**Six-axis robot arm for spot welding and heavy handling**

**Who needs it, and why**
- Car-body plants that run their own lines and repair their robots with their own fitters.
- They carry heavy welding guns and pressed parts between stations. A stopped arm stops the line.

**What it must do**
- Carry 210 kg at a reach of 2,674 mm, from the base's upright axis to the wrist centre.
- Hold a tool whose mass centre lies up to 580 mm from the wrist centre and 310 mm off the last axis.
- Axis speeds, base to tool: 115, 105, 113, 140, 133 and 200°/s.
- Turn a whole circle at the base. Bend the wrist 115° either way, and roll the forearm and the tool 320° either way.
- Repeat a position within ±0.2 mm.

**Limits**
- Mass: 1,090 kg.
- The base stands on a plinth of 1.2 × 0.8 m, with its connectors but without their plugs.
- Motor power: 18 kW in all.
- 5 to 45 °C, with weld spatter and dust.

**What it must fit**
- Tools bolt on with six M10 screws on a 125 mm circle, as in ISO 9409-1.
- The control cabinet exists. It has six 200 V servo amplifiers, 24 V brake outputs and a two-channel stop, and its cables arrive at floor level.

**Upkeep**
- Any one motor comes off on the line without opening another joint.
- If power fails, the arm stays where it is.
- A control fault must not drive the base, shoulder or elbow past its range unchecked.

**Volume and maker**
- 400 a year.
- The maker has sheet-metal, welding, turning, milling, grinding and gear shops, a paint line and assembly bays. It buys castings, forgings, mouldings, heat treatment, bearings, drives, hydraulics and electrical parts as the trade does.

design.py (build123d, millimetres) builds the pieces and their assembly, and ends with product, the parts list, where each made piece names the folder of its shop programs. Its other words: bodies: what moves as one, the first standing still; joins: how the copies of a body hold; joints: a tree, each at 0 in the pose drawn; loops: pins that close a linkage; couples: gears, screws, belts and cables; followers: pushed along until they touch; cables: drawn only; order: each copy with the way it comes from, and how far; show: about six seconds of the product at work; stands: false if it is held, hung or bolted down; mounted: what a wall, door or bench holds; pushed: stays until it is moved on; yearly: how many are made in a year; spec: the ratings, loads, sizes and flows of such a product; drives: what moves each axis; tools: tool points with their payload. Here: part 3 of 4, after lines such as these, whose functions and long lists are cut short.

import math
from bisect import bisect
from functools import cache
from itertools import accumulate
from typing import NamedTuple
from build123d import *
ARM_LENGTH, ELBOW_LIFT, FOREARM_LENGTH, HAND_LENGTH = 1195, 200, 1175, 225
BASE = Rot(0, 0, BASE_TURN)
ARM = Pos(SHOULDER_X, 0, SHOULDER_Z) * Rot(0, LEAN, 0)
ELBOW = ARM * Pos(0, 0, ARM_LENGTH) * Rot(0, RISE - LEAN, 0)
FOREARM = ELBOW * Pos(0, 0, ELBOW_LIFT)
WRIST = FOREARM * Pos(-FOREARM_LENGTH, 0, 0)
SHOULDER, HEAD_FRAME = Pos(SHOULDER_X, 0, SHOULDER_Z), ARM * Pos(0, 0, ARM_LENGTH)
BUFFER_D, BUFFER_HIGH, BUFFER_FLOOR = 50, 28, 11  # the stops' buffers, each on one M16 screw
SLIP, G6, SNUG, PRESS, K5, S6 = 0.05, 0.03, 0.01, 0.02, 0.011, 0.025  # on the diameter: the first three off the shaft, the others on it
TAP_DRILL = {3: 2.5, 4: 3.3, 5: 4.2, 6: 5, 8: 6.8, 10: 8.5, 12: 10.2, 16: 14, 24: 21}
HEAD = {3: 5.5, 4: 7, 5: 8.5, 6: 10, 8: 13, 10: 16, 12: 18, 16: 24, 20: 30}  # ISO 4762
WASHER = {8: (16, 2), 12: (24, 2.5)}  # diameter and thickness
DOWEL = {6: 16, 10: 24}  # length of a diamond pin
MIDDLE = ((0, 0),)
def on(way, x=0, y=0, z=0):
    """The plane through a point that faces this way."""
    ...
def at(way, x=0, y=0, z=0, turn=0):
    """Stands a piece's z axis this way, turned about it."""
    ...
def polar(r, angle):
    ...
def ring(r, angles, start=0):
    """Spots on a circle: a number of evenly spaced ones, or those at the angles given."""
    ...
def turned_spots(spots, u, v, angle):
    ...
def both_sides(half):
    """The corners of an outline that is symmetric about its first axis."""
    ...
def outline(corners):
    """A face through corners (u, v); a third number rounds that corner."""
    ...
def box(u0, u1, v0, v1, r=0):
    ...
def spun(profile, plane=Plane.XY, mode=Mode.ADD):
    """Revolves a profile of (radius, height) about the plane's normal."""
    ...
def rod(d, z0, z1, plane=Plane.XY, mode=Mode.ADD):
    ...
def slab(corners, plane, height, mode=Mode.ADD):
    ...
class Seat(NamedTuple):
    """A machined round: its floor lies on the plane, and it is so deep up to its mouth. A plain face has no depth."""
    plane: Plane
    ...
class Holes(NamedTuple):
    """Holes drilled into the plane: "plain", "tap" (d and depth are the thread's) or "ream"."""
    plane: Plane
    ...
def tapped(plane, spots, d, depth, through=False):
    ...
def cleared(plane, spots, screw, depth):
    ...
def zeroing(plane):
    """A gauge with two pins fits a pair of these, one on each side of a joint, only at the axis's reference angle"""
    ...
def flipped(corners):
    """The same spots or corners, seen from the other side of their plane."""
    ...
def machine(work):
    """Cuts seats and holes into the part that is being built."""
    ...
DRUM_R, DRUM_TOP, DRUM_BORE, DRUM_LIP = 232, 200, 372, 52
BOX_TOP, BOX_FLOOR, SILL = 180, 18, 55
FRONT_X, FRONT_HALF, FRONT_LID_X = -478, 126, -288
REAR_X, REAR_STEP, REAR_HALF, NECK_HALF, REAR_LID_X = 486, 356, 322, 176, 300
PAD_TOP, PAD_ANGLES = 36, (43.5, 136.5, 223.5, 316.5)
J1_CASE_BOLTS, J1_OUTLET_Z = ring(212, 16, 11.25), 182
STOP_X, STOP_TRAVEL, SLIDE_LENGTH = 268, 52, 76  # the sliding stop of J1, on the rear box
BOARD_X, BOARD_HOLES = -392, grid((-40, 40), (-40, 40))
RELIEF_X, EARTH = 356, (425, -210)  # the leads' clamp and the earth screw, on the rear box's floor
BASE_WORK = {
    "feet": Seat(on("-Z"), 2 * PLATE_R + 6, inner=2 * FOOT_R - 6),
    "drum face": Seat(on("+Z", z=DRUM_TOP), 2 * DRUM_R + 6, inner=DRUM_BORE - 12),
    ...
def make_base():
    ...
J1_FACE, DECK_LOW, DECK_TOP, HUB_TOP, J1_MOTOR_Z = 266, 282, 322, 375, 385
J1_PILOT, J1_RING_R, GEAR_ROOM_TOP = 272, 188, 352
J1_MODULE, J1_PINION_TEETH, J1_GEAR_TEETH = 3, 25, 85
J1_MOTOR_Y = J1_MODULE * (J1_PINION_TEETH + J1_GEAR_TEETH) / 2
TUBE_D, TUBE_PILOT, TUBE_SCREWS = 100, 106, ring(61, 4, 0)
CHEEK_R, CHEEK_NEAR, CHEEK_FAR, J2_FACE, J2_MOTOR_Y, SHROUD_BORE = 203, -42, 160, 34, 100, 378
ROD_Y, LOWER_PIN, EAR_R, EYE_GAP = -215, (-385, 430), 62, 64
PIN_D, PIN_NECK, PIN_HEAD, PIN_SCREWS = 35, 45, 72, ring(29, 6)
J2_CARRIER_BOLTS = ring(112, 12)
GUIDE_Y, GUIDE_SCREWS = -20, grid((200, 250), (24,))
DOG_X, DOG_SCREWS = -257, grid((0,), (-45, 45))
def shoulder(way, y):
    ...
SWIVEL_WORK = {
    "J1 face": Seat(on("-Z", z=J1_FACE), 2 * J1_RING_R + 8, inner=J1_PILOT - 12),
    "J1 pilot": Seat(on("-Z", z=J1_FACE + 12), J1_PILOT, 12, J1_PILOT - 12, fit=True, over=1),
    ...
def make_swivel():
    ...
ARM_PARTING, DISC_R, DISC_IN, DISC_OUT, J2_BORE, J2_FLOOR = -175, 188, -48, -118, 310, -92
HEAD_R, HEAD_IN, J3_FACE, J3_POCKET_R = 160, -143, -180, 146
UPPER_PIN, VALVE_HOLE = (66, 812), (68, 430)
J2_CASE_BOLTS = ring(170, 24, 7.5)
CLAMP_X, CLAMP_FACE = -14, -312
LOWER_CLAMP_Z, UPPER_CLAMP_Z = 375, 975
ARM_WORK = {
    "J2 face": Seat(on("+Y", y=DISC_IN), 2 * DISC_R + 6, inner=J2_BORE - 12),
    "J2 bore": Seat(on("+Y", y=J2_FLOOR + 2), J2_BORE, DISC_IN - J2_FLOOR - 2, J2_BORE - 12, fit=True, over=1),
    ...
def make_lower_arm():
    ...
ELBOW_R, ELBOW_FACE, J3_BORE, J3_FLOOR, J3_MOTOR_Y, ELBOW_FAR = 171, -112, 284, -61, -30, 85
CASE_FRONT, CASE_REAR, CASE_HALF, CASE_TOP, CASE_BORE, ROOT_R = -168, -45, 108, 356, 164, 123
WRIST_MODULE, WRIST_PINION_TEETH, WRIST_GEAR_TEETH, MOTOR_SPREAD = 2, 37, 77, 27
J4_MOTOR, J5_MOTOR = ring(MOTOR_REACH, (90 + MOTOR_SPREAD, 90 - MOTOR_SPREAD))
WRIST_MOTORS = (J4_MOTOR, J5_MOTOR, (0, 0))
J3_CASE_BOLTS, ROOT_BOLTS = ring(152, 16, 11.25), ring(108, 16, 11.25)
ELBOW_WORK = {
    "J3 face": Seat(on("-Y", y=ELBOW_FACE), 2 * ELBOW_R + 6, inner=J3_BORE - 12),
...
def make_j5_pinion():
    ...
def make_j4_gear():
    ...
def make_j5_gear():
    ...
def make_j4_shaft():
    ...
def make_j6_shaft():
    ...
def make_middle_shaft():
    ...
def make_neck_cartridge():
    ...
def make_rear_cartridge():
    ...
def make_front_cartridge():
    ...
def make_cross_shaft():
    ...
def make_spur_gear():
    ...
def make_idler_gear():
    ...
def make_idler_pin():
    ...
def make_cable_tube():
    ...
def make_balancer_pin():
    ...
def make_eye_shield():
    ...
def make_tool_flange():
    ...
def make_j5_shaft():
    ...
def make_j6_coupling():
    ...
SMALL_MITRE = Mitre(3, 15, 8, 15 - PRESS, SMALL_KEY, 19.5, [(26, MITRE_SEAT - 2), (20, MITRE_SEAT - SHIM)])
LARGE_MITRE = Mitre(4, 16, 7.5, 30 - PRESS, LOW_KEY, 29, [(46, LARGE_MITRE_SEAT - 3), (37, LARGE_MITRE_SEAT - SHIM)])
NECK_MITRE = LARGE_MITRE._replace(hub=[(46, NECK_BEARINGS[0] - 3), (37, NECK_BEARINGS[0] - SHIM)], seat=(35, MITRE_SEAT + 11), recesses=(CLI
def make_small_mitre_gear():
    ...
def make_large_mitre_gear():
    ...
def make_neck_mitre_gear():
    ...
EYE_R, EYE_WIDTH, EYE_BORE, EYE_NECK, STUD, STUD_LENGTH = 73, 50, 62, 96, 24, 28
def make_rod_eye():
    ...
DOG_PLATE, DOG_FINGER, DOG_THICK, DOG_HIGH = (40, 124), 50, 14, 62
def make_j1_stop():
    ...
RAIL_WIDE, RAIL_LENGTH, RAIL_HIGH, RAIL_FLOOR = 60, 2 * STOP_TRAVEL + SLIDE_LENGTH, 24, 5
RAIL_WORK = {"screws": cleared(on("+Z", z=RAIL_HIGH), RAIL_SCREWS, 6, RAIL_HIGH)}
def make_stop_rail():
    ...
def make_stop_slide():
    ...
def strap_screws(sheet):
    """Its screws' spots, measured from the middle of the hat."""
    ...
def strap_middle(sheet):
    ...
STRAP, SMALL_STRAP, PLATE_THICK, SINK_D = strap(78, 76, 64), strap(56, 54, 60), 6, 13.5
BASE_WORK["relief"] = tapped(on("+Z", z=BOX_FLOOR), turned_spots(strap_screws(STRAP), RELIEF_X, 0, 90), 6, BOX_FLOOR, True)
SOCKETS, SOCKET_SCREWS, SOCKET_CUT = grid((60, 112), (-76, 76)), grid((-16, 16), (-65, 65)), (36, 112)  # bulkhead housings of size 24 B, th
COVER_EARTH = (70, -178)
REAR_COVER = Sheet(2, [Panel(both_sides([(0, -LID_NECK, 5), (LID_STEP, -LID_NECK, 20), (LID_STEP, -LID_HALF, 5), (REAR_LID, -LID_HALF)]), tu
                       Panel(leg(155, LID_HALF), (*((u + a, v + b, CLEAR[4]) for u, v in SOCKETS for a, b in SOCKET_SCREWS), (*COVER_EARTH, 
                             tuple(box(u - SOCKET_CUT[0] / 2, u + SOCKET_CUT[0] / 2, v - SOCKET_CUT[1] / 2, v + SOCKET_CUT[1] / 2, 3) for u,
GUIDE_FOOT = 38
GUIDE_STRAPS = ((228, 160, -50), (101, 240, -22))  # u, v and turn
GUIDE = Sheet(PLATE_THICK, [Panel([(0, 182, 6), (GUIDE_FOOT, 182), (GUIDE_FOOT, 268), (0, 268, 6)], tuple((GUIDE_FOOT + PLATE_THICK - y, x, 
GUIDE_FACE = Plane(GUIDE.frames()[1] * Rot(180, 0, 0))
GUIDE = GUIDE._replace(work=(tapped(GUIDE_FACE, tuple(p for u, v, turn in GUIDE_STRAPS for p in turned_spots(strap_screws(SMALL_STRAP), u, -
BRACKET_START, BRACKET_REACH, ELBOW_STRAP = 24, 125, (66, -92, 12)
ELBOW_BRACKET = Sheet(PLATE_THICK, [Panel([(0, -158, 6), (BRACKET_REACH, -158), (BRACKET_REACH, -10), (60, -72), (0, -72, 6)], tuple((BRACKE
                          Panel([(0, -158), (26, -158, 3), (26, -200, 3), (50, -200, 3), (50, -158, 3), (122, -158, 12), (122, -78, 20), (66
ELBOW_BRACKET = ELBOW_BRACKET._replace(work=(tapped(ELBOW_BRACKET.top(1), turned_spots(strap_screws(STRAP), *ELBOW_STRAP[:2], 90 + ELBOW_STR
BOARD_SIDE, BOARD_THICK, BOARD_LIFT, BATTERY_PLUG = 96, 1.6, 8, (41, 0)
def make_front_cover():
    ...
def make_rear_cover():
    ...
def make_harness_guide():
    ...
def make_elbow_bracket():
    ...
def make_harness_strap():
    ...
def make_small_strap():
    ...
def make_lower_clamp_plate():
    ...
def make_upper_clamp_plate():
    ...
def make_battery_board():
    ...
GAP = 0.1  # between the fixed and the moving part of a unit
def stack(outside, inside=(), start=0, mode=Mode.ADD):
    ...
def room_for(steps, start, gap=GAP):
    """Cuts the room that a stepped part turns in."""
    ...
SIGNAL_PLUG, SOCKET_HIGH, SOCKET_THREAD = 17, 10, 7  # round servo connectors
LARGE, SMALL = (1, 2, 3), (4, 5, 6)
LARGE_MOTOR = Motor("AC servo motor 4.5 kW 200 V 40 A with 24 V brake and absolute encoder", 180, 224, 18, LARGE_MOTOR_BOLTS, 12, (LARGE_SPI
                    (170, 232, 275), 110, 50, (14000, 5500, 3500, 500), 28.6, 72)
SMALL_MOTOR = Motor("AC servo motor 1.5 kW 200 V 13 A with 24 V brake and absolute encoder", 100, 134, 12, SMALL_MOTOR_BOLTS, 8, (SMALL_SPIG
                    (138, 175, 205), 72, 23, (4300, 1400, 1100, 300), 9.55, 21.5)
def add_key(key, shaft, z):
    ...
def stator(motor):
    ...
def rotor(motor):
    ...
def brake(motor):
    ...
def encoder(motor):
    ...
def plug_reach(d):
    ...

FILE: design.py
@cache
def servo_plug(d):
    """A keyed angle plug whose ring screws onto the socket; z = 0 is the socket's mouth, and the lead leaves along +x."""
    with BuildPart() as plug:
        stack([(d + 5, SOCKET_THREAD + 2), (d, d)], start=1 - SOCKET_THREAD)
        rod(min(d - 3, 34), 0, plug_reach(d), on("+X", z=3 + d / 2))
        rod(d, -SOCKET_THREAD, 0, mode=Mode.SUBTRACT)
    return plug.part


class Reducer(NamedTuple):
    """A two-stage cycloidal reducer with its main bearings and lip seal. z runs into it from the carrier's face; each part is (start, steps)."""
    name: str
    torque: float  # the mean over its life; it bears two and a half times this when it starts, stops or holds
    moment: float  # the tilt that its bearings carry
    ratio: float
    case: tuple
    carrier: tuple
    input: tuple
    grams: tuple  # case, carrier, input
    case_work: list
    carrier_work: list
    input_bore: list = ()
    keyway: tuple = ()  # key, bore, from, to
    key: tuple = ()  # key, shaft, place
    spline: tuple = ()  # module, teeth, from, to
    scallops: tuple = ()  # spots, width, depth inside the spot, from, to: notches for the bolts' heads


def threads_of(work):
    return [t for holes in work if getattr(holes, "kind", "") == "tap" for t in holes.threads()]


def reducer_case(unit):
    with BuildPart() as case:
        stack(unit.case[1], start=unit.case[0])
        room_for(unit.carrier[1], unit.carrier[0])
        room_for(unit.input[1], unit.input[0])
        if unit.scallops:
            spots, wide, back, z0, z1 = unit.scallops
            notch = outline([(-back, -wide / 2, 5), (40, -wide / 2), (40, wide / 2), (-back, wide / 2, 5)])
            add([Solid.extrude(notch.moved(Pos(u, v, z0) * Rot(0, 0, math.degrees(math.atan2(v, u)))), (0, 0, z1 - z0)) for u, v in spots], mode=Mode.SUBTRACT)
        machine(unit.case_work)
    return case.part


def reducer_carrier(unit):
    with BuildPart() as carrier:
        stack(unit.carrier[1], start=unit.carrier[0])
        room_for(unit.input[1], unit.input[0])
        machine(unit.carrier_work)
    return carrier.part


def reducer_input(unit):
    with BuildPart() as gear:
        stack(unit.input[1], unit.input_bore, unit.input[0])
        if unit.keyway:
            cut_keyway(*unit.keyway)
        if unit.key:
            add_key(*unit.key)
        if unit.spline:
            cut_spline(*unit.spline)
    return gear.part


def facing(holes, frame):
    """The spots of a casting's holes, as the unit at this place sees them."""
    return tuple(tuple((frame.inverse() * head).position)[:2] for head in holes.heads())


def front(z=0):
    return on("-Z", z=z)


def carrier_taps(holes, frame, d, depth):
    return tapped(front(), flipped(facing(holes, frame)), d, depth)


def mating(holes, frame):
    """The holes in the unit at this place that face those of a casting."""
    plane = Plane(frame.inverse() * Location(holes.plane) * OVER)
    return holes._replace(plane=plane, spots=flipped(holes.spots))


OVER = Rot(180, 0, 0)  # end for end, with the key on the same side
J1_AT, J2_AT, J3_AT = at("-Z", z=J1_FACE), at("-Y", y=J2_FACE), at("+Y", y=J3_FACE)
J4_AT, J5_AT, J6_AT = at("+X", WRIST_REAR), at("+Y", y=J5_FACE), at("+X", J6_FACE)
J1_HEADS, J2_HEADS, J3_HEADS, J4_HEADS, J5_HEADS, J6_HEADS = 23, 56, 52, 72, 44, 40  # where the bolts' heads bear in each reducer
J6_OUTLET = tapped(on("+X", 72, 0, 30), MIDDLE, 8, 26, True)
J1_REDUCER = Reducer("hollow cycloidal reducer", 3140, 20500, 46, (4, [(462, 62), (DRUM_BORE - SLIP, 85)]), (-8, [(J1_PILOT - SLIP, 8), (376, 14), (352, 40), (320, 72), (350, 25)]),
                     (J1_FACE - J1_SLEEVE_TOP, [(J1_SLEEVE + PRESS, J1_WIDTH + 8), (166, 56), (190, 20), (150, 30)]), (36000, 40000, 7000),
                     [cleared(front(J1_HEADS), J1_CASE_BOLTS, 16, 66 - J1_HEADS), mating(BASE_WORK["dowel"], J1_AT), Holes(on("+Y", 0, DRUM_BORE / 2, J1_FACE - J1_OUTLET_Z), MIDDLE, TAP_DRILL[8], 26, through=True)],
                     [*(carrier_taps(SWIVEL_WORK[bolts], J1_AT, 16, 30) for bolts in ("J1 bolts", "J1 sunk bolts")), Seat(front(152), TUBE_D, 78, fit=True, over=1), mating(SWIVEL_WORK["J1 dowel"], J1_AT)],
                     [(125 - PRESS, 13), (108, J1_WIDTH + 101)], key=(SLEEVE_KEY, J1_SLEEVE, J1_FACE - J1_SLEEVE_TOP + 22), scallops=(J1_CASE_BOLTS, 48, 16, 3, J1_HEADS))

J2_REDUCER = Reducer("cycloidal reducer", 6000, 13500, 248, (6, [(J2_BORE, 50), (368, 26), (J2_BORE - SLIP, 40)]), (0, [(270 - SLIP, 50), (236, 40), (266, 22)]),
                     (-47, [(56, 137), (70, 15), (44, 14)]), (29000, 40500, 2500),
                     [cleared(front(J2_HEADS), J2_CASE_BOLTS, 12, 26), mating(ARM_WORK["J2 dowel"], J2_AT), zeroing(front(6))._replace(spots=flipped(facing(SWIVEL_WORK["J2 zero"], SHOULDER * J2_AT)))],
                     [tapped(front(), J2_CARRIER_BOLTS, 16, 36), mating(SWIVEL_WORK["J2 dowel"], SHOULDER * J2_AT)], [(35 + SLIP, 62), (12, 104)], (LARGE_MOTOR_KEY, 35, -47, 13))
J3_REDUCER = Reducer("cycloidal reducer", 4900, 8000, 201, (6, [(J3_BORE, 46), (326, 16), (J3_BORE - SLIP, 47)]), (0, [(250 - SLIP, 46), (216, 36), (246, 22)]),
                     (20, [(44, 20), (70, 15), (56, 76)]), (22000, 33500, 1500),
                     [cleared(front(J3_HEADS), J3_CASE_BOLTS, 12, 16), mating(ELBOW_WORK["J3 dowel"], J3_AT)._replace(depth=16, through=True)],
                     [*(carrier_taps(ARM_WORK[bolts], Pos(0, 0, ARM_LENGTH) * J3_AT, d, depth) for bolts, d, depth in (("small bolts", 10, 20), ("large bolts", 16, 31))), mating(ARM_WORK["J3 dowel"], Pos(0, 0, ARM_LENGTH) * J3_AT)],
                     [(12, 49), (35 + SLIP, 62)], (LARGE_MOTOR_KEY, 35, 71, 131))
J4_REDUCER = Reducer("hollow cycloidal reducer", 780, 2150, 81, (4, [(J4_BORE - SLIP, 59), (J4_RECESS - SLIP, 16)]), (0, [(140, 30), (120, 30), (140, 19)]),
                     (31, [(84, 15), (68, 50)]), (3400, 4600, 1000),
                     [Seat(on("+Z", z=J4_HEADS), 11, 7, spots=J4_CASE_BOLTS), cleared(on("+Z", z=J4_HEADS), J4_CASE_BOLTS, 6, 9), mating(J4_HOUSING_WORK["dowel"], AHEAD.inverse() * WRIST * J4_AT)],
                     [tapped(front(), J4_CARRIER_BOLTS, 8, 18), Seat(front(3), NECK_RECESS, 3, fit=True), Seat(front(32), 60, 29), mating(BODY_WORK["J4 dowel"], J4_AT)],
                     [(44, 18), (54, 6), (48, 35), (54, 6)], spline=(*J4_SPLINE, 55, 90))
J5_REDUCER = Reducer("cycloidal reducer", 1000, 2700, 81, (3, [(J5_BORE - SLIP, 37), (2 * RING_R - 2, 12), (168, 10)]), (-5, [(J5_PILOT - SLIP, 5), (164, 20), (150, 18), (160, 16)]),
                     (-15.5, [(30 + PRESS, 28.5), (40, 13), (50, 12), (24, 22)]), (5500, 6000, 500),
                     [cleared(on("+Z", z=52), J5_CASE_BOLTS, 8, 12), Holes(on("+Z", z=62), J5_CARRIER_BOLTS, 15, 8, through=True), mating(TILT_WORK["J5 dowel"], J5_AT)._replace(depth=12, through=True)],
                     [Seat(on("+Z", z=J5_HEADS), 14, 10, spots=J5_CARRIER_BOLTS), cleared(on("+Z", z=J5_HEADS), J5_CARRIER_BOLTS, 8, J5_HEADS), Seat(front(14), 52, 19), mating(BODY_WORK["J5 dowel"], J5_AT)], key=(LOW_KEY, 30, 2))
J6_REDUCER = Reducer("cycloidal reducer", 410, 1660, 90, (2, [(144, 36), (156, 12), (J6_BORE - SLIP, 16)]), (-5, [(FLANGE_BORE - SLIP, 5), (110, 30), (92, 18), (108, 18)]),
                     (28, [(40, 12), (22, 27), (15 + PRESS, 17.5)]), (2600, 3200, 200),
                     [cleared(front(J6_HEADS), J6_CASE_BOLTS, 6, 10), mating(TILT_WORK["J6 dowels"], J6_AT), J6_OUTLET],
                     [tapped(front(), J6_CARRIER_BOLTS, 12, 18), mating(FLANGE_WORK["dowels"], at("-X", J6_FACE).inverse() * J6_AT)], key=(SMALL_KEY, 15, 76), scallops=(ring(70, 4, 45), 68, 12, 1, J6_HEADS))


class Bearing(NamedTuple):
    name: str
    bore: float
    outside: float
    width: float
    grams: float = 0

    @property
    def races(self):
        """The inner ring, and on the larger sizes the band of its balls."""
        shoulder, balls = (round(self.bore + share * (self.outside - self.bore), 1) for share in (0.32, 0.7))
        return [(shoulder, self.width / 4), (balls, self.width / 2), (shoulder, self.width / 4)] if self.grams else [(shoulder, self.width)]


@cache
def sleeve(bore, outside, width):
    with BuildPart() as part:
        spun([(bore / 2, 0), (outside / 2 - 0.3, 0), (outside / 2, 0.3), (outside / 2, width - 0.3), (outside / 2 - 0.3, width), (bore / 2, width)])
    return part.part


@cache
def inner_ring(bearing):
    with BuildPart() as part:
        spun(stepped(bearing.races, [(bearing.bore, bearing.width)], 0.1))
    return part.part


@cache
def outer_ring(bearing):
    with BuildPart() as part:
        spun(stepped([(bearing.outside, bearing.width)], lead=0.3))
        room_for(bearing.races, 0, 0.1 if bearing.grams else 0.3)
    return part.part


B6002, B6202 = Bearing("BEARING 6002", 15, 32, 9), Bearing("sealed ball bearing 6202 15 x 35 x 11", 15, 35, 11, 45)
# Sealed bearings close the gaps between the concentric shafts, so that each room keeps its grease.
B6006, B6010 = Bearing("sealed ball bearing 6006 30 x 55 x 13", 30, 55, 13, 116), Bearing("ball bearing 6010 50 x 80 x 16", 50, 80, 16, 260)
B6907, B6815 = Bearing("sealed ball bearing 6907 35 x 55 x 10", 35, 55, 10, 74), Bearing("ball bearing 6815 75 x 95 x 10", 75, 95, 10, 150)
B6820 = Bearing("ball bearing 6820 C4 100 x 125 x 13", TUBE_D, 125, 13, 310)  # wide clearance, since the pressed J1 gear closes its seat
PIVOT_RACE = [(44, 28), (48, 8), (44, 28)]


@cache
def pivot_ring(outer):
    """A roller bearing with a wide inner ring; z = 0 is its middle."""
    with BuildPart() as part:
        if outer:
            stack([(EYE_BORE + PRESS, EYE_WIDTH)], start=-EYE_WIDTH / 2)
            room_for(PIVOT_RACE, -EYE_GAP / 2)
        else:
            stack(PIVOT_RACE, [(PIN_D, EYE_GAP)], -EYE_GAP / 2)
    return part.part


@cache
def lip_seal(shaft, bore, width):
    """As fitted, with rim and lip pressed to the sizes of bore and shaft; the grease lies toward +z."""
    r, out = shaft / 2, bore / 2
    with BuildPart() as seal:
        spun([(r + 1, 0), (out - 0.5, 0), (out, 0.5), (out, width), (out - 2, width), (out - 2, 2), (r + 3.5, 2), (r + 3, width - 1), (r + 1, width - 1), (r, width - 2.5), (r + 1, width - 4)])
    return seal.part


@cache
def split_ring(bore, outside, thick, gap):
    with BuildPart() as part:
        spun(box(bore / 2, outside / 2, 0, thick))
        slab(box(0, outside, -gap / 2, gap / 2), Plane.XY, thick, Mode.SUBTRACT)
    return part.part


def clip(ring_size):
    other = ring_size.floor + 2 * math.copysign(ring_size.high, ring_size.seat - ring_size.floor)
    return split_ring(*sorted((ring_size.floor, other)), ring_size.thick, round(ring_size.seat / 8))


def shim(gear):
    """Slotted, to pass the key."""
    return split_ring(round(gear.bore) + 0.1, gear.hub[-1][0], SHIM, gear.key.width + 0.4)


@cache
def diamond_pin(d):
    """A round shank, and a head that keeps two narrow lands. It is relieved along x, which points at the spigot, so that it clocks the flange and does not centre it."""
    half, land = DOWEL[d] / 2, d / 5
    relief = [(d / 3, 0), *both_sides([(land / 2, d / 2), (d, d / 2)])]
    with BuildPart() as pin:
        stack([(d + S6, half), (d - SLIP, half)])
        for turn in (0, 180):
            slab(turned_spots(relief, 0, 0, turn), on("+Z", z=half), half, Mode.SUBTRACT)
    return pin.part


@cache
def stop_buffer():
    with BuildPart() as part:
        stack([(BUFFER_D, BUFFER_HIGH)], [(16.5, BUFFER_FLOOR), (26, BUFFER_HIGH - BUFFER_FLOOR)])
    return part.part


@cache
def parallel_key(key):
    with BuildPart() as part:
        slab(key.corners(), Plane.XY, key.height)
    return part.part


def o_ring(bore, cord):
    with BuildPart() as part:
        Torus((bore + cord) / 2, cord / 2)
    return part.part


# The gas spring: z runs from the upper pin toward the lower one.
UPPER_PIVOT, LOWER_PIVOT = (ARM * Pos(UPPER_PIN[0], ROD_Y, UPPER_PIN[1])).position, Vector(LOWER_PIN[0], ROD_Y, LOWER_PIN[1])
SPRING_LENGTH = (LOWER_PIVOT - UPPER_PIVOT).length
SPRING = Location(Plane(UPPER_PIVOT, x_dir=(0, 1, 0), z_dir=LOWER_PIVOT - UPPER_PIVOT))
ROD_D, CYLINDER_D, CYLINDER_BORE, CYLINDER_START, CYLINDER_END, GLAND, PISTON = 65, 100, 80, 70, 612, 135, 30
ROD_BORE, ROD_HOLLOW = 40, 480  # the hollow rod holds part of the gas
STROKE_IN, STROKE_OUT = 250, 3
VALVE = (SPRING.inverse() * ARM * Pos(VALVE_HOLE[0], ROD_Y, VALVE_HOLE[1])).position  # the charging valve, behind its hole in the arm
PISTON_AT, ROD_END = CYLINDER_END - GLAND - STROKE_OUT - PISTON, SPRING_LENGTH - EYE_NECK


def gas_cylinder():
    r, floor = CYLINDER_D / 2, PISTON_AT - STROKE_IN
    with BuildPart() as cylinder:
        spun([(0, CYLINDER_START), (r, CYLINDER_START, 12), (r, CYLINDER_END, 3), (ROD_D / 2 + SLIP, CYLINDER_END), (ROD_D / 2 + SLIP, CYLINDER_END - GLAND), (CYLINDER_BORE / 2, CYLINDER_END - GLAND),
              (CYLINDER_BORE / 2, floor), (CYLINDER_BORE / 2 - 5, floor), (CYLINDER_BORE / 2 - 5, CYLINDER_START + 25), (0, CYLINDER_START + 25)])
        slab([(-44, -44, 44), (44, -44, 44), (44, CYLINDER_START + 10), (-44, CYLINDER_START + 10)], on("+X", -EYE_WIDTH / 2), EYE_WIDTH)
        rod(EYE_BORE, -40, 40, on("+X"), Mode.SUBTRACT)
        rod(14, 36, 58, on("-X", 0, VALVE.Y, VALVE.Z))
    return cylinder.part


def gas_rod():
    with BuildPart() as piston:
        stack([(CYLINDER_BORE - GAP, PISTON), (ROD_D, ROD_END - PISTON_AT - PISTON), (STUD, STUD_LENGTH)], start=PISTON_AT)
        rod(ROD_BORE, PISTON_AT, PISTON_AT + ROD_HOLLOW, mode=Mode.SUBTRACT)
    return piston.part


def bulkhead_socket():
    """A rectangular housing of size 24 B with its insert; z = 0 is the panel's face."""
    with BuildPart() as socket:
        slab(box(-21.5, 21.5, -70, 70, 4), Plane.XY, 4)
        slab(box(-21.5, 21.5, -60, 60, 5), Plane.XY, 29)
        slab(box(-18, 18, -56, 56, 3), on("+Z", z=14), 16, Mode.SUBTRACT)
        slab(box(-17, 17, -55, 55, 4), on("-Z"), 20)
        machine([cleared(on("+Z", z=4), SOCKET_SCREWS, 4, 4)])
    return socket.part


# The leads, as (axis, 1) for power and (axis, 2) for signal
LEADS = [(axis, part) for axis in LARGE + SMALL for part in (1, 2)]
RELIEF_HALF, RELIEF_LIP = 35, 3
GUIDE_SLEEVE, LINER_SQUEEZE = 46, 0.5  # the sleeve's diameter along the guide


def lead_d(axis, part):
    return 7 if part == 2 else 17 if axis in LARGE else 10


def in_tube(axis, part):
    return polar(26, 60 * axis + 60 - 30 * part)


def in_relief(axis, part):
    """Across the strap, and above the floor."""
    return (11 * (axis - 3.5), 29) if part == 2 else (22 * ((axis - 1) % 3 - 1), 62 if axis in LARGE else 44)


def tube_grommet():
    """A rubber ring that pads each mouth of the cable tube; the leads slide and twist through it. z = 0 is the tube's end."""
    r = CABLE_TUBE.inside[0][0] / 2
    with BuildPart() as grommet:
        spun([(r - 4, -16), (r - 0.5, -16), (r + 0.5, -15), (r + 0.5, 0), (r + 5, 0), (r + 5, 6, 2), (r - 4, 6, 6)])
    return grommet.part


def relief_block():
    """Split rubber that a harness strap squeezes round the leads, with a lip at each end of the strap."""
    half, high, face = STRAP.panels[2].length / 2 + STRAP.thick + 1, STRAP.frames()[2].position.Z + 1, on("-Y", y=-RELIEF_HALF)
    with BuildPart() as block:
        slab(box(-half, half, 0, high, 3), face, -2 * RELIEF_HALF)
        for end in (face, face.offset(RELIEF_LIP - 2 * RELIEF_HALF)):
            slab(box(-half - 6, half + 6, 0, high + 6, 3), end, -RELIEF_LIP)
        machine([Holes(face, (in_relief(*lead),), lead_d(*lead), 2 * RELIEF_HALF, through=True) for lead in LEADS])
    return block.part


def strap_liner():
    """Split rubber that a small strap squeezes round the sleeve. It holds the sleeve off the guide, and its lips cover the strap's cut edges"""
    t, length = SMALL_STRAP.thick, -2 * SMALL_STRAP.panels[0].corners[0][1]
    half, high, face = SMALL_STRAP.panels[2].length / 2 + t, SMALL_STRAP.frames()[2].position.Z, on("-Y", y=-length / 2 - RELIEF_LIP)
    with BuildPart() as liner:
        slab(box(-half - LINER_SQUEEZE, half + LINER_SQUEEZE, 0, high + LINER_SQUEEZE, t), face, -length - 2 * RELIEF_LIP)
        for end in (face, face.offset(-length - RELIEF_LIP)):
            slab(box(-half - t, half + t, 0, high + t, t), end, -RELIEF_LIP)
        machine([Holes(face, ((0, high / 2),), GUIDE_SLEEVE, length + 2 * RELIEF_LIP, through=True)])
    return liner.part


def ring_terminal():
    with BuildPart() as lug:
        slab([(-6, -6, 6), (10, -6, 6), (14, -2), (14, 2), (10, 6, 6), (-6, 6, 6)], Plane.XY, 1)
        rod(6, 11, 22, on("+X", z=3.2))
        rod(6.4, -1, 2, mode=Mode.SUBTRACT)
    return lug.part


@cache
def lock_nut(d):
    """ISO 10511."""
    flats, hexagon, high = {4: (7, 3.2, 5), 6: (10, 5.2, 7)}[d]
    with BuildPart() as nut:
        slab(ring(flats / math.sqrt(3), 6), Plane.XY, hexagon)
        spun([(0, hexagon), (0.47 * flats, hexagon), (0.4 * flats, high), (0, high)])
        rod(d, -1, high + 1, mode=Mode.SUBTRACT)
    return nut.part


@cache
def screw(standard, d, length):
    """z = 0 is the face that bears on the work, or the top of a sunk head or plug. SEMS is a cap screw with a captive washer."""
    r, tip, lift = d / 2, min(0.6, 0.12 * d), WASHER[d][1] if standard == "SEMS" else 0
    head, top, key = {
        "ISO4762": lambda: ([(r, 0), (HEAD[d] / 2, 0), (HEAD[d] / 2, 0.9 * d), (0.44 * HEAD[d], d), (0, d)], d, {3: 2.5, 4: 3, 5: 4, 6: 5, 8: 6, 10: 8, 12: 10, 16: 14, 20: 17}[d]),
        "SEMS": lambda: ([(r, 0), (WASHER[d][0] / 2, 0), (WASHER[d][0] / 2, lift), (HEAD[d] / 2, lift), (HEAD[d] / 2, lift + 0.9 * d), (0.44 * HEAD[d], lift + d), (0, lift + d)], lift + d, d - 2),
        "ISO7380": lambda: ([(r, 0), (0.875 * d, 0), (0.875 * d, 0.08 * d), (0.7 * d, 0.44 * d, 0.6 * d), (0.35 * d, 0.55 * d), (0, 0.55 * d)], 0.55 * d, d - 2),
        "ISO10642": lambda: ([(r, -0.62 * d), (1.12 * d, 0), (0, 0)], 0, d - 2),
        "ISO4026": lambda: ([(r, 0), (0, 0)], 0, r),
    }[standard]()
    with BuildPart() as part:
        spun([(0, lift - length), (r - tip, lift - length), (r, lift + tip - length), *head])
        slab(ring(key / math.sqrt(3), 6), on("-Z", z=top), 0.55 * d if standard in ("ISO4762", "SEMS") else 0.39 * d, Mode.SUBTRACT)
    return part.part


# ================================================================ where things stand
def meshed(first, second, teeth, other):
    """Turns the second wheel about its axis until its teeth lie in the first one's gaps."""
    def toward(a, b):
        p = (a.inverse() * b * Pos(0, 0, 1)).position
        return math.degrees(math.atan2(p.Y, p.X))
    return second * Rot(0, 0, toward(second, first) + (180 + toward(first, second) * teeth) / other)


def up(z):
    return Pos(0, 0, z)


def keys(frame, shaft):
    return [frame * Location(key.seat(d, z)) for key, d, z in shaft.pockets]


J1_PINION_AT = meshed(Location(), Pos(0, J1_MOTOR_Y), J1_GEAR_TEETH, J1_PINION_TEETH)
J4_PINION_AT, J5_PINION_AT = (meshed(AHEAD, AHEAD * Pos(y, -z), WRIST_GEAR_TEETH, WRIST_PINION_TEETH) for y, z in WRIST_MOTORS[:2])
NECK = WRIST * at("+X")
J5_MITRE_AT = meshed(NECK, WRIST * at("+Y"), LARGE_MITRE.teeth, LARGE_MITRE.teeth)
REAR_CROSS, FRONT_CROSS = WRIST * at("-Y"), WRIST * at("-Y", CROSS_X)
REAR_SHAFT_AT = meshed(NECK, REAR_CROSS, SMALL_MITRE.teeth, SMALL_MITRE.teeth)
IDLER_PIN_AT = WRIST * at("-Y", IDLER[0], 0, IDLER[1])
IDLER_AT = meshed(REAR_SHAFT_AT, IDLER_PIN_AT, SPUR_TEETH, IDLER_TEETH)
FRONT_SHAFT_AT = meshed(IDLER_AT, FRONT_CROSS, IDLER_TEETH, SPUR_TEETH)
J6_MITRE_AT = meshed(FRONT_SHAFT_AT, WRIST * at("-X", CROSS_X), SMALL_MITRE.teeth, SMALL_MITRE.teeth)
CROSS_SHAFTS = (REAR_SHAFT_AT, FRONT_SHAFT_AT)
PIVOTS = (at("-Y", *LOWER_PIVOT), ARM * at("-Y", UPPER_PIN[0], ROD_Y, UPPER_PIN[1]))
EYE_AT = Location(Plane(LOWER_PIVOT, x_dir=UPPER_PIVOT - LOWER_PIVOT, z_dir=(0, -1, 0)))
PINS = [pivot * up(EYE_GAP / 2 - PIN_SHANK) for pivot in PIVOTS]
J5_COVER_AT, OVAL_AT, FLANGE_AT = WRIST * J5_AT * up(52), WRIST * at("-Y", y=OVAL_FACE), WRIST * at("-X", J6_FACE)
PINIONS_AT = {1: J1_PINION_AT * up(J1_GEAR_Z), 4: J4_PINION_AT * up(PINION_START), 5: J5_PINION_AT * up(PINION_START), 6: AHEAD * up(PINION_START)}
TUBE_AT, DOG_AT, BOARD_AT = up(TUBE_FOOT), at("-Z", DOG_X, 0, DECK_LOW), BASE * Pos(BOARD_X, 0, BOX_FLOOR + BOARD_LIFT)
RAIL_AT, BEARING_PLATE_AT = BASE * Pos(STOP_X, 0, BOX_TOP), AHEAD * up(ROOT_BEARING - BEARING_PLATE_THICK)
SMALL_MITRES_AT = (NECK, *CROSS_SHAFTS, J6_MITRE_AT)
FRONT_COVER_AT, REAR_COVER_AT = BASE * at("+Z", FRONT_LID_X, 0, BOX_TOP, 180), BASE * at("+Z", REAR_LID_X, 0, BOX_TOP)
GUIDE_AT, BRACKET_AT = at("+Z", 0, GUIDE_Y + GUIDE_FOOT + PLATE_THICK, HUB_TOP, -90), ELBOW * at("+Z", 0, BRACKET_START, CASE_TOP, -90)
SOCKETS_AT = [REAR_COVER_AT * Location(REAR_COVER.top(1)) * Pos(u, v) for u, v in SOCKETS]
SOCKET_BOLTS = [socket * Pos(u, v) for socket in SOCKETS_AT for u, v in SOCKET_SCREWS]
COVER_EARTH_AT = REAR_COVER_AT * Location(REAR_COVER.top(1)) * Pos(*COVER_EARTH)
LUGS_AT = [BASE * at("+Z", *EARTH, BOX_FLOOR, 90), COVER_EARTH_AT * up(-REAR_COVER.thick) * OVER]
PLATES_AT = [ARM * at("-Y", CLAMP_X, CLAMP_FACE, z) for z in (LOWER_CLAMP_Z, UPPER_CLAMP_Z)]
# Under each strap's middle; the harness runs along its y.
STRAPS_AT = [*(plate * up(PLATE_THICK) for plate in PLATES_AT), BRACKET_AT * Location(ELBOW_BRACKET.top(1)) * at("+Z", *ELBOW_STRAP[:2], 0, 90 + ELBOW_STRAP[2]),
             BASE * at("+Z", RELIEF_X, 0, BOX_FLOOR, 90)]
SMALL_STRAPS_AT = [GUIDE_AT * Location(GUIDE_FACE) * at("+Z", u, -v, 0, 90 - turn) for u, v, turn in GUIDE_STRAPS]

# Each axis: its motor, the link that carries this, the place of the stator and that of the rotor.
MOTORS = {
    1: (LARGE_MOTOR, "swivel", at("-Z", 0, J1_MOTOR_Y, J1_MOTOR_Z), J1_PINION_AT * up(J1_MOTOR_Z) * OVER),
    2: (LARGE_MOTOR, "swivel", SHOULDER * at("-Y", y=J2_MOTOR_Y, turn=-90), SHOULDER * at("-Y", y=J2_MOTOR_Y)),
    3: (LARGE_MOTOR, "elbow", ELBOW * at("-Y", y=J3_MOTOR_Y), ELBOW * at("-Y", y=J3_MOTOR_Y)),
    4: (SMALL_MOTOR, "elbow", FOREARM * at("-X", CASE_REAR, *J4_MOTOR, 90), J4_PINION_AT * up(-CASE_REAR)),
    5: (SMALL_MOTOR, "elbow", FOREARM * at("-X", CASE_REAR, *J5_MOTOR, -90), J5_PINION_AT * up(-CASE_REAR)),
    6: (SMALL_MOTOR, "elbow", FOREARM * at("-X", CASE_REAR, turn=-90), AHEAD * up(-CASE_REAR)),
}
# Each axis: its reducer, and the places of case, carrier and input.
REDUCERS = {
    1: (J1_REDUCER, BASE * J1_AT, J1_AT, J1_AT),
    2: (J2_REDUCER, ARM * J2_AT, SHOULDER * J2_AT, SHOULDER * J2_AT),
    3: (J3_REDUCER, ELBOW * J3_AT, HEAD_FRAME * J3_AT, ELBOW * J3_AT),
    4: (J4_REDUCER, WRIST * J4_AT, WRIST * J4_AT, WRIST * J4_AT),
    5: (J5_REDUCER, WRIST * J5_AT, WRIST * J5_AT, J5_MITRE_AT * up(J5_FACE)),
    6: (J6_REDUCER, WRIST * J6_AT, WRIST * J6_AT, J6_MITRE_AT * up(CROSS_X - J6_FACE) * OVER),
}
PLUG_TURNS = {1: (-90, 0, 180, -90, -90, -90), 2: (0, 0, 180, -150, -30, -30)}
PLUGS_AT = {part: [place * Location(motor.socket(part)) * Rot(0, 0, turn) for (motor, _, place, _), turn in zip(MOTORS.values(), turns)] for part, turns in PLUG_TURNS.items()}
# Each kind of bearing: its size, and for each copy its place and the bodies of its inner and outer ring.
BEARINGS = {
    "J1 bearing": (B6820, [(up(J1_SLEEVE_TOP - B6820.width), "swivel", "J1 input")]),
    "J4 bearing": (B6010, [(AHEAD * up(ROOT_BEARING), "J4 shaft", "elbow")]),
    "J5 bearing": (B6907, [(AHEAD * up(J5_BEARING), "J5 shaft", "J4 shaft")]),
    "J6 bearing": (B6202, [(NECK * up(MITRE_SEAT), "J6 rotor", "J5 shaft")]),
    "Neck bearing": (B6006, [(NECK * up(z), "J5 shaft", "wrist") for z in NECK_BEARINGS]),
    "Cross bearing": (B6002, [(frame * up(z), *bodies) for frame, *bodies in ((REAR_CROSS, "rear cross", "wrist"), (FRONT_CROSS, "front cross", "hand")) for z in CROSS_BEARINGS]),
    "Idler bearing": (B6002, [(IDLER_PIN_AT * up(IDLER_BEARING), "hand", "idler")]),
    "Fork bearing": (B6815, [(REAR_CROSS * up(FORK_BEARING), "wrist", "hand")]),
}
# Each retaining ring: its size, its body and its place.
CLIPS = {
    "J5 bearing ring": (CLIP_55, "J4 shaft", AHEAD * up(J5_BEARING) * OVER),
    "J6 bearing ring": (CLIP_35, "J5 shaft", NECK * up(MITRE_SEAT) * OVER),
    "J6 shaft clip": (CLIP_15, "J6 rotor", NECK * up(MITRE_SEAT + B6202.width)),
    "Middle shaft clip": (CLIP_30, "J5 shaft", NECK * up(NECK_BEARINGS[1] + B6006.width)),
    "Fork bearing ring": (CLIP_75, "wrist", REAR_CROSS * up(FORK_BEARING + B6815.width)),
    "Idler clip": (CLIP_15, "hand", IDLER_PIN_AT * up(IDLER_BEARING + B6002.width)),
    "Rear spur clip": (CLIP_15, "rear cross", REAR_SHAFT_AT * up(SPUR_END)),
    "Front spur clip": (CLIP_15, "front cross", FRONT_SHAFT_AT * up(SPUR_END)),
}
# Each kind of dowel: its body, the piece that it is pressed into, that piece's place, and its holes.
DOWELS = {
    "J1 case dowel": ("base", "Base", BASE, BASE_WORK["dowel"]),
    "J1 carrier dowel": ("swivel", "Swivel", Location(), SWIVEL_WORK["J1 dowel"]),
    "J2 carrier dowel": ("swivel", "Swivel", Location(), SWIVEL_WORK["J2 dowel"]),
    "J2 case dowel": ("arm", "Lower arm", ARM, ARM_WORK["J2 dowel"]),
    "J3 carrier dowel": ("arm", "Lower arm", ARM, ARM_WORK["J3 dowel"]),
    "J3 case dowel": ("elbow", "Elbow housing", ELBOW, ELBOW_WORK["J3 dowel"]),
    "Root dowel": ("elbow", "Elbow housing", ELBOW, ELBOW_WORK["root dowel"]),
    "Tip dowel": ("elbow", "Forearm tube", AHEAD, TUBE_WORK["tip dowel"]),
    "J4 case dowel": ("elbow", "J4 housing", AHEAD, J4_HOUSING_WORK["dowel"]),
    "J4 carrier dowel": ("wrist", "Wrist body", WRIST, BODY_WORK["J4 dowel"]),
    "J5 carrier dowel": ("wrist", "J5 carrier", WRIST * J5_AT, mating(BODY_WORK["J5 dowel"], J5_AT)),  # in the body it would bar the fork's way
    "J5 case dowel": ("hand", "Tilting housing", WRIST, TILT_WORK["J5 dowel"]),
    "J6 case dowel": ("hand", "Tilting housing", WRIST, TILT_WORK["J6 dowels"]),
    "Flange dowel": ("flange", "Tool flange", FLANGE_AT, FLANGE_WORK["dowels"]),
}

# The stops' buffers: body, place of the casting, and holes.
BUFFERS = {"J1": ("base", BASE, BASE_WORK["buffers"]), "J2": ("arm", ARM, ARM_WORK["buffer"]), "J3": ("elbow", ELBOW, ELBOW_WORK["buffer"])}

GREEN, BLACK = "#cfe0bd paint", "blackened steel"


class Screws(NamedTuple):
    """Cap screws are of class 12.9. Every screw and plug is bought with a coat of thread lock (DIN 267-27), which also seals it."""
    body: str
    d: int
    length: int
    places: list
    finish: str = GREEN
    standard: str = "ISO4762"


def heads(frame, holes, above=0):
    return [frame * head for head in holes.heads(above)]


def motor_bolts(axis):
    motor, body, place, _ = MOTORS[axis]
    return Screws(body, motor.screw, {12: 35, 8: 25}[motor.screw], heads(place, Holes(front(-motor.flange), motor.bolts, 0, 0)), BLACK)


def strap_bolts(body, frames, sheet, length=8):
    return Screws(body, 6, length, [frame * Pos(u, v, sheet.thick) for frame in frames for u, v in strap_screws(sheet)], "zinc steel", "ISO7380")


def plugs(body, places, length=8, finish=GREEN):
    return Screws(body, 8, length, places, finish, "ISO4026")


def set_screws(axis, hub):
    hole = hub.work["set screw"]
    wall = hole.depth - 1
    length = int(wall // 2) * 2
    return Screws(f"J{axis} rotor", hole.d, length, heads(PINIONS_AT[axis], hole, length - wall - SNUG / 2), BLACK, "ISO4026")


SCREWS = {
    "Floor bolt": Screws("base", 20, PAD_TOP + 3, heads(BASE, BASE_WORK["floor bolts"], 3), BLACK),
    "Board screw": Screws("base", 3, 16, heads(BASE, BASE_WORK["board"], BOARD_LIFT + BOARD_THICK), "zinc steel"),
    "Front lid screw": Screws("base", 6, 12, heads(BASE, BASE_WORK["front lid"], 2)),
    "Rear lid screw": Screws("base", 6, 12, heads(BASE, BASE_WORK["rear lid"], 2)),
    "Socket screw": Screws("base", 4, 12, [place * up(4) for place in SOCKET_BOLTS], "zinc steel"),
    "Earth screw": Screws("base", 6, 12, [LUGS_AT[0] * up(1)], "zinc steel"),
    "Cover earth screw": Screws("base", 6, 12, [COVER_EARTH_AT], "zinc steel", "ISO7380"),
    "Relief screw": strap_bolts("base", STRAPS_AT[3:], STRAP, 12),
    "J1 case bolt": Screws("base", 16, 70, heads(BASE * J1_AT, J1_REDUCER.case_work[0])),
    "J1 outlet plug": plugs("base", heads(BASE, BASE_WORK["outlet"], -1)),
    "Rail screw": Screws("base", 6, 40, heads(RAIL_AT, RAIL_WORK["screws"]), BLACK),
    **{f"{joint} buffer bolt": Screws(body, 16, 35, heads(frame, holes, BUFFER_FLOOR), BLACK) for joint, (body, frame, holes) in BUFFERS.items()},
    "J1 carrier bolt": Screws("swivel", 16, 130, SWIVEL_WORK["J1 bolts"].heads()),
    "J1 sunk bolt": Screws("swivel", 16, 120, SWIVEL_WORK["J1 sunk bolts"].heads(), BLACK),
    "Tube screw": Screws("swivel", 6, 18, SWIVEL_WORK["tube screws"].heads(8), BLACK),
    "Stop bolt": Screws("swivel", 12, 30, SWIVEL_WORK["dog"].heads(DOG_THICK), BLACK),
    "Guide screw": Screws("swivel", 8, 16, SWIVEL_WORK["guide"].heads(GUIDE.thick)),
    "Guide strap screw": strap_bolts("swivel", SMALL_STRAPS_AT, SMALL_STRAP),
    "J1 plug": plugs("swivel", SWIVEL_WORK["J1 grease"].heads()),
    "J2 carrier bolt": Screws("swivel", 16, 80, SWIVEL_WORK["J2 bolts"].heads(), BLACK),
    "Lower pin screw": Screws("swivel", 6, 18, SWIVEL_WORK["pin screws"].heads(8), "zinc steel"),
    "J2 case bolt": Screws("arm", 12, 45, heads(ARM * J2_AT, J2_REDUCER.case_work[0]), BLACK),
    "Upper pin screw": Screws("arm", 6, 18, heads(ARM, ARM_WORK["pin screws"], 8), "zinc steel"),
    "J3 small bolt": Screws("arm", 10, 50, heads(ARM, ARM_WORK["small bolts"])),
    "J3 large bolt": Screws("arm", 16, 60, heads(ARM, ARM_WORK["large bolts"])),
    "Arm plug": plugs("arm", heads(ARM, ARM_WORK["J2 grease"]) + heads(ARM, ARM_WORK["J3 grease"])),
    "Plate screw": Screws("arm", 6, 16, heads(ARM, ARM_WORK["clamp screws"], PLATE_THICK), BLACK, "ISO10642"),
    "Arm strap screw": strap_bolts("arm", STRAPS_AT[:2], STRAP),
    "J3 case bolt": Screws("elbow", 12, 35, heads(ELBOW * J3_AT, J3_REDUCER.case_work[0])),
    "Elbow plug": plugs("elbow", [head for ports in ("J3 grease", "gear grease", "gear vent") for head in heads(ELBOW, ELBOW_WORK[ports])]),
    "J4 plug": plugs("elbow", [AHEAD * Location(port) for port in J4_PORTS]),
    "Root bolt": Screws("elbow", 12, 40, heads(AHEAD, TUBE_WORK["root"]), standard="SEMS"),  # washers spread the heads' load on aluminium
    "Bearing plate screw": Screws("elbow", 5, 16, heads(AHEAD, TUBE_WORK["bearing plate"], BEARING_PLATE_THICK), BLACK),
    "Side screw": Screws("elbow", 8, 10, heads(ELBOW, ELBOW_WORK["side screw"]), BLACK),
    "Tip bolt": Screws("elbow", 8, 35, heads(AHEAD, TUBE_WORK["tip"]), standard="SEMS"),
    "J4 case bolt": Screws("elbow", 6, 20, heads(WRIST * J4_AT, J4_REDUCER.case_work[1]), BLACK),
    "Bracket screw": Screws("elbow", 8, 16, heads(ELBOW, ELBOW_WORK["crown"], ELBOW_BRACKET.thick), BLACK),
    "Elbow strap screw": strap_bolts("elbow", STRAPS_AT[2:3], STRAP),
    **{f"J{axis} motor bolt": motor_bolts(axis) for axis in MOTORS},
    **{f"J{axis} set screw": set_screws(axis, hub) for axis, hub in zip(PINIONS_AT, (J1_PINION, J4_PINION, J5_PINION, COUPLING))},
    "J4 carrier bolt": Screws("wrist", 8, 45, [place * up(-WRIST_FLANGE) * OVER for place in heads(WRIST, BODY_WORK["J4 bolts"])]),
    "J5 carrier bolt": Screws("wrist", 8, 60, heads(WRIST * J5_AT, J5_REDUCER.carrier_work[1]), BLACK),
    "Wrist plug": plugs("wrist", [head for port in ("grease inlet", "grease outlet") for head in heads(WRIST, BODY_WORK[port], -1)]),
    "Rear cartridge screw": Screws("wrist", 5, 40, heads(REAR_CROSS * up(MITRE_SEAT + 1), REAR_CARTRIDGE.work["screws"]), BLACK),
    "Front cartridge screw": Screws("hand", 5, 30, heads(FRONT_CROSS * up(MITRE_SEAT + 1), FRONT_CARTRIDGE.work["screws"]), BLACK),
    "J5 case bolt": Screws("hand", 8, 35, heads(J5_COVER_AT, J5_COVER_WORK["bolts"]), standard="SEMS"),
    "J5 plug": plugs("hand", heads(J5_COVER_AT, J5_COVER_WORK["plug"]), 6),
    "Gauge stud": Screws("hand", 6, 12, heads(WRIST, TILT_WORK["front stud"], 3) + heads(WRIST, TILT_WORK["rear stud"], 4), BLACK, "ISO4026"),
    "Cover screw": Screws("hand", 5, 12, heads(OVAL_AT, OVAL_WORK["screws"])),
    "Cover plug": plugs("hand", heads(OVAL_AT, OVAL_WORK["plugs"], -2), 6, BLACK),
    "J6 case bolt": Screws("hand", 6, 20, heads(WRIST * J6_AT, J6_REDUCER.case_work[0])),
    "J6 plug": plugs("hand", heads(WRIST, TILT_WORK["J6 grease"]) + heads(WRIST * J6_AT, J6_OUTLET, -1)),
    "Flange bolt": Screws("flange", 12, 20, heads(FLANGE_AT, FLANGE_WORK["bolts"]), BLACK),
}


def screws(name):
    kind = SCREWS[name]
    return [place * screw(kind.standard, kind.d, kind.length) for place in kind.places]


def dowels(name):
    *_, frame, holes = DOWELS[name]
    places = zip(heads(frame, holes, -DOWEL[holes.d] / 2), holes.spots)
    return [place * Rot(0, 0, math.degrees(math.atan2(v, u))) * diamond_pin(holes.d) for place, (u, v) in places]


def buffers():
    return [place for _, frame, holes in BUFFERS.values() for place in heads(frame, holes)]


def fitted_clip(name):
    size, _, place = CLIPS[name]
    return place * clip(size)


def rings(name, which):
    size, copies = BEARINGS[name]
    return [place * which(size) for place, *_ in copies]


def motor_parts(axes, part):
    shape = part(MOTORS[axes[0]][0])
    return [MOTORS[axis][3 if part is rotor else 2] * shape for axis in axes]


def reducer_part(axis, part):
    unit, *places = REDUCERS[axis]
    return places[(reducer_case, reducer_carrier, reducer_input).index(part)] * part(unit)


if __name__ == "__main__":
    small_mitre, spur, cross_shaft, grommet = make_small_mitre_gear(), make_spur_gear(), make_cross_shaft(), tube_grommet()
    pin, shield, large_strap, small_strap, socket = make_balancer_pin(), make_eye_shield(), make_harness_strap(), make_small_strap(), bulkhead_socket()
    j5_key_places = keys(AHEAD * up(J5_SHAFT_AT), J5_SHAFT) + keys(NECK * up(MIDDLE_TIP), MIDDLE_SHAFT)
    j6_key_places = keys(AHEAD * up(J6_SHAFT_AT), J6_SHAFT) + [place for frame in CROSS_SHAFTS for place in keys(frame * up(CROSS_TIP), CROSS_SHAFT)]
    assembly = Compound(children=[
        BASE * make_base(),  # Base-1
        FRONT_COVER_AT * make_front_cover(),  # Front cover-1
        REAR_COVER_AT * make_rear_cover(),  # Rear cover-1
        *[place * socket for place in SOCKETS_AT[:3]],  # Base socket
        SOCKETS_AT[3] * socket,  # Signal socket-1
        *[place * up(-REAR_COVER.thick) * OVER * lock_nut(4) for place in SOCKET_BOLTS],  # Socket nut
        *[place * ring_terminal() for place in LUGS_AT],  # Earth lug
        LUGS_AT[1] * up(1) * lock_nut(6),  # Earth nut-1
        STRAPS_AT[3] * relief_block(),  # Relief block-1
        BOARD_AT * make_battery_board(),  # Battery board-1
        *[place * sleeve(3.2, 6, BOARD_LIFT) for place in heads(BASE, BASE_WORK["board"])],  # Spacer
        *[place * sleeve(21, 37, 3) for place in heads(BASE, BASE_WORK["floor bolts"])],  # Floor washer
        RAIL_AT * make_stop_rail(),  # Stop rail-1
        RAIL_AT * up(RAIL_FLOOR) * make_stop_slide(),  # Stop slide-1
        *[place * stop_buffer() for place in buffers()],  # Stop buffer
        make_swivel(),  # Swivel-1
        DOG_AT * make_j1_stop(),  # J1 stop-1
        TUBE_AT * make_cable_tube(),  # Cable tube-1
        TUBE_AT * up(11) * o_ring(95, 3),  # Tube seal-1
        *[TUBE_AT * end * grommet for end in (up(CABLE_TUBE.length), OVER)],  # Tube grommet
        up(J1_GEAR_Z - 8) * make_j1_gear(),  # J1 gear-1
        PINIONS_AT[1] * make_j1_pinion(),  # J1 pinion-1
        GUIDE_AT * make_harness_guide(),  # Harness guide-1
        *[place * Pos(-strap_middle(SMALL_STRAP), 0) * small_strap for place in SMALL_STRAPS_AT],  # Small strap
        *[place * strap_liner() for place in SMALL_STRAPS_AT],  # Strap liner
        ARM * make_lower_arm(),  # Lower arm-1
        PLATES_AT[0] * make_lower_clamp_plate(),  # Lower clamp plate-1
        PLATES_AT[1] * make_upper_clamp_plate(),  # Upper clamp plate-1
        *[place * Pos(-strap_middle(STRAP), 0) * large_strap for place in STRAPS_AT],  # Harness strap
        SPRING * gas_cylinder(),  # Gas cylinder-1
        SPRING * gas_rod(),  # Gas rod-1
        EYE_AT * make_rod_eye(),  # Rod eye-1
        *[place * pin for place in PINS],  # Balancer pin
        *[place * pivot_ring(False) for place in PIVOTS],  # Pivot bearing inner
        *[place * pivot_ring(True) for place in PIVOTS],  # Pivot bearing outer
        *[PIVOTS[0] * side * up(EYE_WIDTH / 2 + 0.5) * shield for side in (Location(), OVER)],  # Eye shield
        ELBOW * make_elbow_housing(),  # Elbow housing-1
        BRACKET_AT * make_elbow_bracket(),  # Elbow bracket-1
        PINIONS_AT[4] * make_j4_pinion(),  # J4 pinion-1
        PINIONS_AT[5] * make_j5_pinion(),  # J5 pinion-1
        PINIONS_AT[6] * make_j6_coupling(),  # J6 coupling-1
        AHEAD * up(J4_TEETH_AT) * make_j4_gear(),  # J4 gear-1
        AHEAD * up(J5_TEETH_AT) * make_j5_gear(),  # J5 gear-1
        AHEAD * up(J4_SHAFT_AT) * make_j4_shaft(),  # J4 shaft-1
        AHEAD * up(J5_SHAFT_AT) * make_j5_shaft(),  # J5 shaft-1
        AHEAD * up(J6_SHAFT_AT) * make_j6_shaft(),  # J6 shaft-1
        AHEAD * make_forearm_tube(),  # Forearm tube-1
        *[AHEAD * place * lip_seal(55, 72, 8) for place in (up(ROOT_SEAL + 8) * OVER, up(TIP_SEAL))],  # Forearm seal
        BEARING_PLATE_AT * make_bearing_plate(),  # Bearing plate-1
        AHEAD * make_j4_housing(),  # J4 housing-1
        WRIST * make_wrist_body(),  # Wrist body-1
        NECK * up(NECK_START) * make_neck_cartridge(),  # Neck cartridge-1
        NECK * up(MIDDLE_TIP) * make_middle_shaft(),  # Middle shaft-1
        *[NECK * up(z) * sleeve(15 + SLIP, 21 + PRESS, 16) for z in NEEDLES],  # Needle bearing
        NECK * make_neck_mitre_gear(),  # Neck mitre gear-1
        J5_MITRE_AT * make_large_mitre_gear(),  # Large mitre gear-1
        *[place * small_mitre for place in SMALL_MITRES_AT],  # Small mitre gear
        *[place * up(gear.hub[-1][1]) * shim(gear) for place, gear in ((NECK, NECK_MITRE), (J5_MITRE_AT, LARGE_MITRE))],  # Large shim
        *[place * up(MITRE_SEAT - SHIM) * shim(SMALL_MITRE) for place in SMALL_MITRES_AT],  # Small shim
        WRIST * make_tilting_housing(),  # Tilting housing-1
        REAR_CROSS * up(MITRE_SEAT + 1) * make_rear_cartridge(),  # Rear cartridge-1
        FRONT_CROSS * up(MITRE_SEAT + 1) * make_front_cartridge(),  # Front cartridge-1
        REAR_CROSS * up(FORK_SEAL) * lip_seal(FORK_JOURNAL, B6815.outside, 8),  # Fork seal-1
        *[place * up(CROSS_TIP) * cross_shaft for place in CROSS_SHAFTS],  # Cross shaft
        *[place * up(CARTRIDGE_TOP) * spur for place in CROSS_SHAFTS],  # Spur gear
        IDLER_PIN_AT * up(-IDLER_SEAT - IDLER_ROOT) * make_idler_pin(),  # Idler pin-1
        IDLER_AT * up(SPUR_AT) * make_idler_gear(),  # Idler gear-1
        J5_COVER_AT * make_j5_cover(),  # J5 cover-1
        OVAL_AT * make_oval_cover(),  # Oval cover-1
        FLANGE_AT * make_tool_flange(),  # Tool flange-1
        *[place * parallel_key(LOW_KEY) for place in keys(AHEAD * up(J4_SHAFT_AT), J4_SHAFT) + j5_key_places],  # Low key
        *[place * parallel_key(SMALL_KEY) for place in j6_key_places],  # Small key
        *motor_parts(LARGE, stator),  # Large stator
        *motor_parts(LARGE, rotor),  # Large rotor
        *motor_parts(LARGE, brake),  # Large brake
        *motor_parts(LARGE, encoder),  # Large encoder
        *motor_parts(SMALL, stator),  # Small stator
        *motor_parts(SMALL, rotor),  # Small rotor
        *motor_parts(SMALL, brake),  # Small brake
        *motor_parts(SMALL, encoder),  # Small encoder
        *[place * servo_plug(LARGE_MOTOR.plug) for place in PLUGS_AT[1][:3]],  # Large power plug
        *[place * servo_plug(SMALL_MOTOR.plug) for place in PLUGS_AT[1][3:]],  # Small power plug
        *[place * servo_plug(SIGNAL_PLUG) for place in PLUGS_AT[2]],  # Signal plug
        reducer_part(1, reducer_case),  # J1 case-1

        reducer_part(1, reducer_carrier),  # J1 carrier-1
        reducer_part(1, reducer_input),  # J1 input-1
        reducer_part(2, reducer_case),  # J2 case-1
        reducer_part(2, reducer_carrier),  # J2 carrier-1
        reducer_part(2, reducer_input),  # J2 input-1
        reducer_part(3, reducer_case),  # J3 case-1
        reducer_part(3, reducer_carrier),  # J3 carrier-1
        reducer_part(3, reducer_input),  # J3 input-1
        reducer_part(4, reducer_case),  # J4 case-1
        reducer_part(4, reducer_carrier),  # J4 carrier-1
        reducer_part(4, reducer_input),  # J4 input-1
        reducer_part(5, reducer_case),  # J5 case-1
        reducer_part(5, reducer_carrier),  # J5 carrier-1
        reducer_part(5, reducer_input),  # J5 input-1
        reducer_part(6, reducer_case),  # J6 case-1
        reducer_part(6, reducer_carrier),  # J6 carrier-1
        reducer_part(6, reducer_input),  # J6 input-1
        *rings("J1 bearing", inner_ring),  # J1 bearing inner
        *rings("J1 bearing", outer_ring),  # J1 bearing outer
        *rings("J4 bearing", inner_ring),  # J4 bearing inner
        *rings("J4 bearing", outer_ring),  # J4 bearing outer
        *rings("J5 bearing", inner_ring),  # J5 bearing inner
        *rings("J5 bearing", outer_ring),  # J5 bearing outer
        *rings("J6 bearing", inner_ring),  # J6 bearing inner
        *rings("J6 bearing", outer_ring),  # J6 bearing outer
        *rings("Neck bearing", inner_ring),  # Neck bearing inner
        *rings("Neck bearing", outer_ring),  # Neck bearing outer
        *rings("Cross bearing", inner_ring),  # Cross bearing inner
        *rings("Cross bearing", outer_ring),  # Cross bearing outer
        *rings("Idler bearing", inner_ring),  # Idler bearing inner
        *rings("Idler bearing", outer_ring),  # Idler bearing outer
        *rings("Fork bearing", inner_ring),  # Fork bearing inner
        *rings("Fork bearing", outer_ring),  # Fork bearing outer
        fitted_clip("J5 bearing ring"),  # J5 bearing ring-1
        fitted_clip("J6 bearing ring"),  # J6 bearing ring-1
        fitted_clip("J6 shaft clip"),  # J6 shaft clip-1
        fitted_clip("Middle shaft clip"),  # Middle shaft clip-1
        fitted_clip("Fork bearing ring"),  # Fork bearing ring-1
        fitted_clip("Idler clip"),  # Idler clip-1
        fitted_clip("Rear spur clip"),  # Rear spur clip-1
        fitted_clip("Front spur clip"),  # Front spur clip-1
        *dowels("J1 case dowel"),  # J1 case dowel
        *dowels("J1 carrier dowel"),  # J1 carrier dowel
        *dowels("J2 carrier dowel"),  # J2 carrier dowel
        *dowels("J2 case dowel"),  # J2 case dowel
        *dowels("J3 carrier dowel"),  # J3 carrier dowel
        *dowels("J3 case dowel"),  # J3 case dowel
        *dowels("Root dowel"),  # Root dowel
        *dowels("Tip dowel"),  # Tip dowel
        *dowels("J4 case dowel"),  # J4 case dowel
        *dowels("J4 carrier dowel"),  # J4 carrier dowel
        *dowels("J5 carrier dowel"),  # J5 carrier dowel
        *dowels("J5 case dowel"),  # J5 case dowel
        *dowels("J6 case dowel"),  # J6 case dowel
        *dowels("Flange dowel"),  # Flange dowel
        *screws("Floor bolt"),  # Floor bolt
        *screws("Board screw"),  # Board screw
        *screws("Front lid screw"),  # Front lid screw
        *screws("Rear lid screw"),  # Rear lid screw
        *screws("Socket screw"),  # Socket screw
        *screws("Earth screw"),  # Earth screw
        *screws("Cover earth screw"),  # Cover earth screw
        *screws("Relief screw"),  # Relief screw
        *screws("J1 case bolt"),  # J1 case bolt
        *screws("J1 outlet plug"),  # J1 outlet plug
        *screws("Rail screw"),  # Rail screw
        *screws("J1 buffer bolt"),  # J1 buffer bolt
        *screws("J2 buffer bolt"),  # J2 buffer bolt
        *screws("J3 buffer bolt"),  # J3 buffer bolt
        *screws("J1 carrier bolt"),  # J1 carrier bolt
        *screws("J1 sunk bolt"),  # J1 sunk bolt
        *screws("Tube screw"),  # Tube screw
        *screws("Stop bolt"),  # Stop bolt
        *screws("Guide screw"),  # Guide screw
        *screws("Guide strap screw"),  # Guide strap screw
        *screws("J1 plug"),  # J1 plug
        *screws("J2 carrier bolt"),  # J2 carrier bolt
        *screws("Lower pin screw"),  # Lower pin screw
        *screws("J2 case bolt"),  # J2 case bolt
        *screws("Upper pin screw"),  # Upper pin screw
        *screws("J3 small bolt"),  # J3 small bolt
        *screws("J3 large bolt"),  # J3 large bolt
        *screws("Arm plug"),  # Arm plug
        *screws("Plate screw"),  # Plate screw
        *screws("Arm strap screw"),  # Arm strap screw
        *screws("J3 case bolt"),  # J3 case bolt
        *screws("Elbow plug"),  # Elbow plug
        *screws("J4 plug"),  # J4 plug
        *screws("Root bolt"),  # Root bolt
        *screws("Bearing plate screw"),  # Bearing plate screw
        *screws("Side screw"),  # Side screw
        *screws("Tip bolt"),  # Tip bolt
        *screws("J4 case bolt"),  # J4 case bolt
        *screws("Bracket screw"),  # Bracket screw
        *screws("Elbow strap screw"),  # Elbow strap screw
        *screws("J1 motor bolt"),  # J1 motor bolt
        *screws("J2 motor bolt"),  # J2 motor bolt
        *screws("J3 motor bolt"),  # J3 motor bolt
        *screws("J4 motor bolt"),  # J4 motor bolt
        *screws("J5 motor bolt"),  # J5 motor bolt
        *screws("J6 motor bolt"),  # J6 motor bolt
        *screws("J1 set screw"),  # J1 set screw
        *screws("J4 set screw"),  # J4 set screw
        *screws("J5 set screw"),  # J5 set screw
        *screws("J6 set screw"),  # J6 set screw
        *screws("J4 carrier bolt"),  # J4 carrier bolt
        *screws("J5 carrier bolt"),  # J5 carrier bolt
        *screws("Wrist plug"),  # Wrist plug
        *screws("Rear cartridge screw"),  # Rear cartridge screw
        *screws("Front cartridge screw"),  # Front cartridge screw
        *screws("J5 case bolt"),  # J5 case bolt
        *screws("J5 plug"),  # J5 plug
        *screws("Gauge stud"),  # Gauge stud
        *screws("Cover screw"),  # Cover screw
        *screws("Cover plug"),  # Cover plug
        *screws("J6 case bolt"),  # J6 case bolt
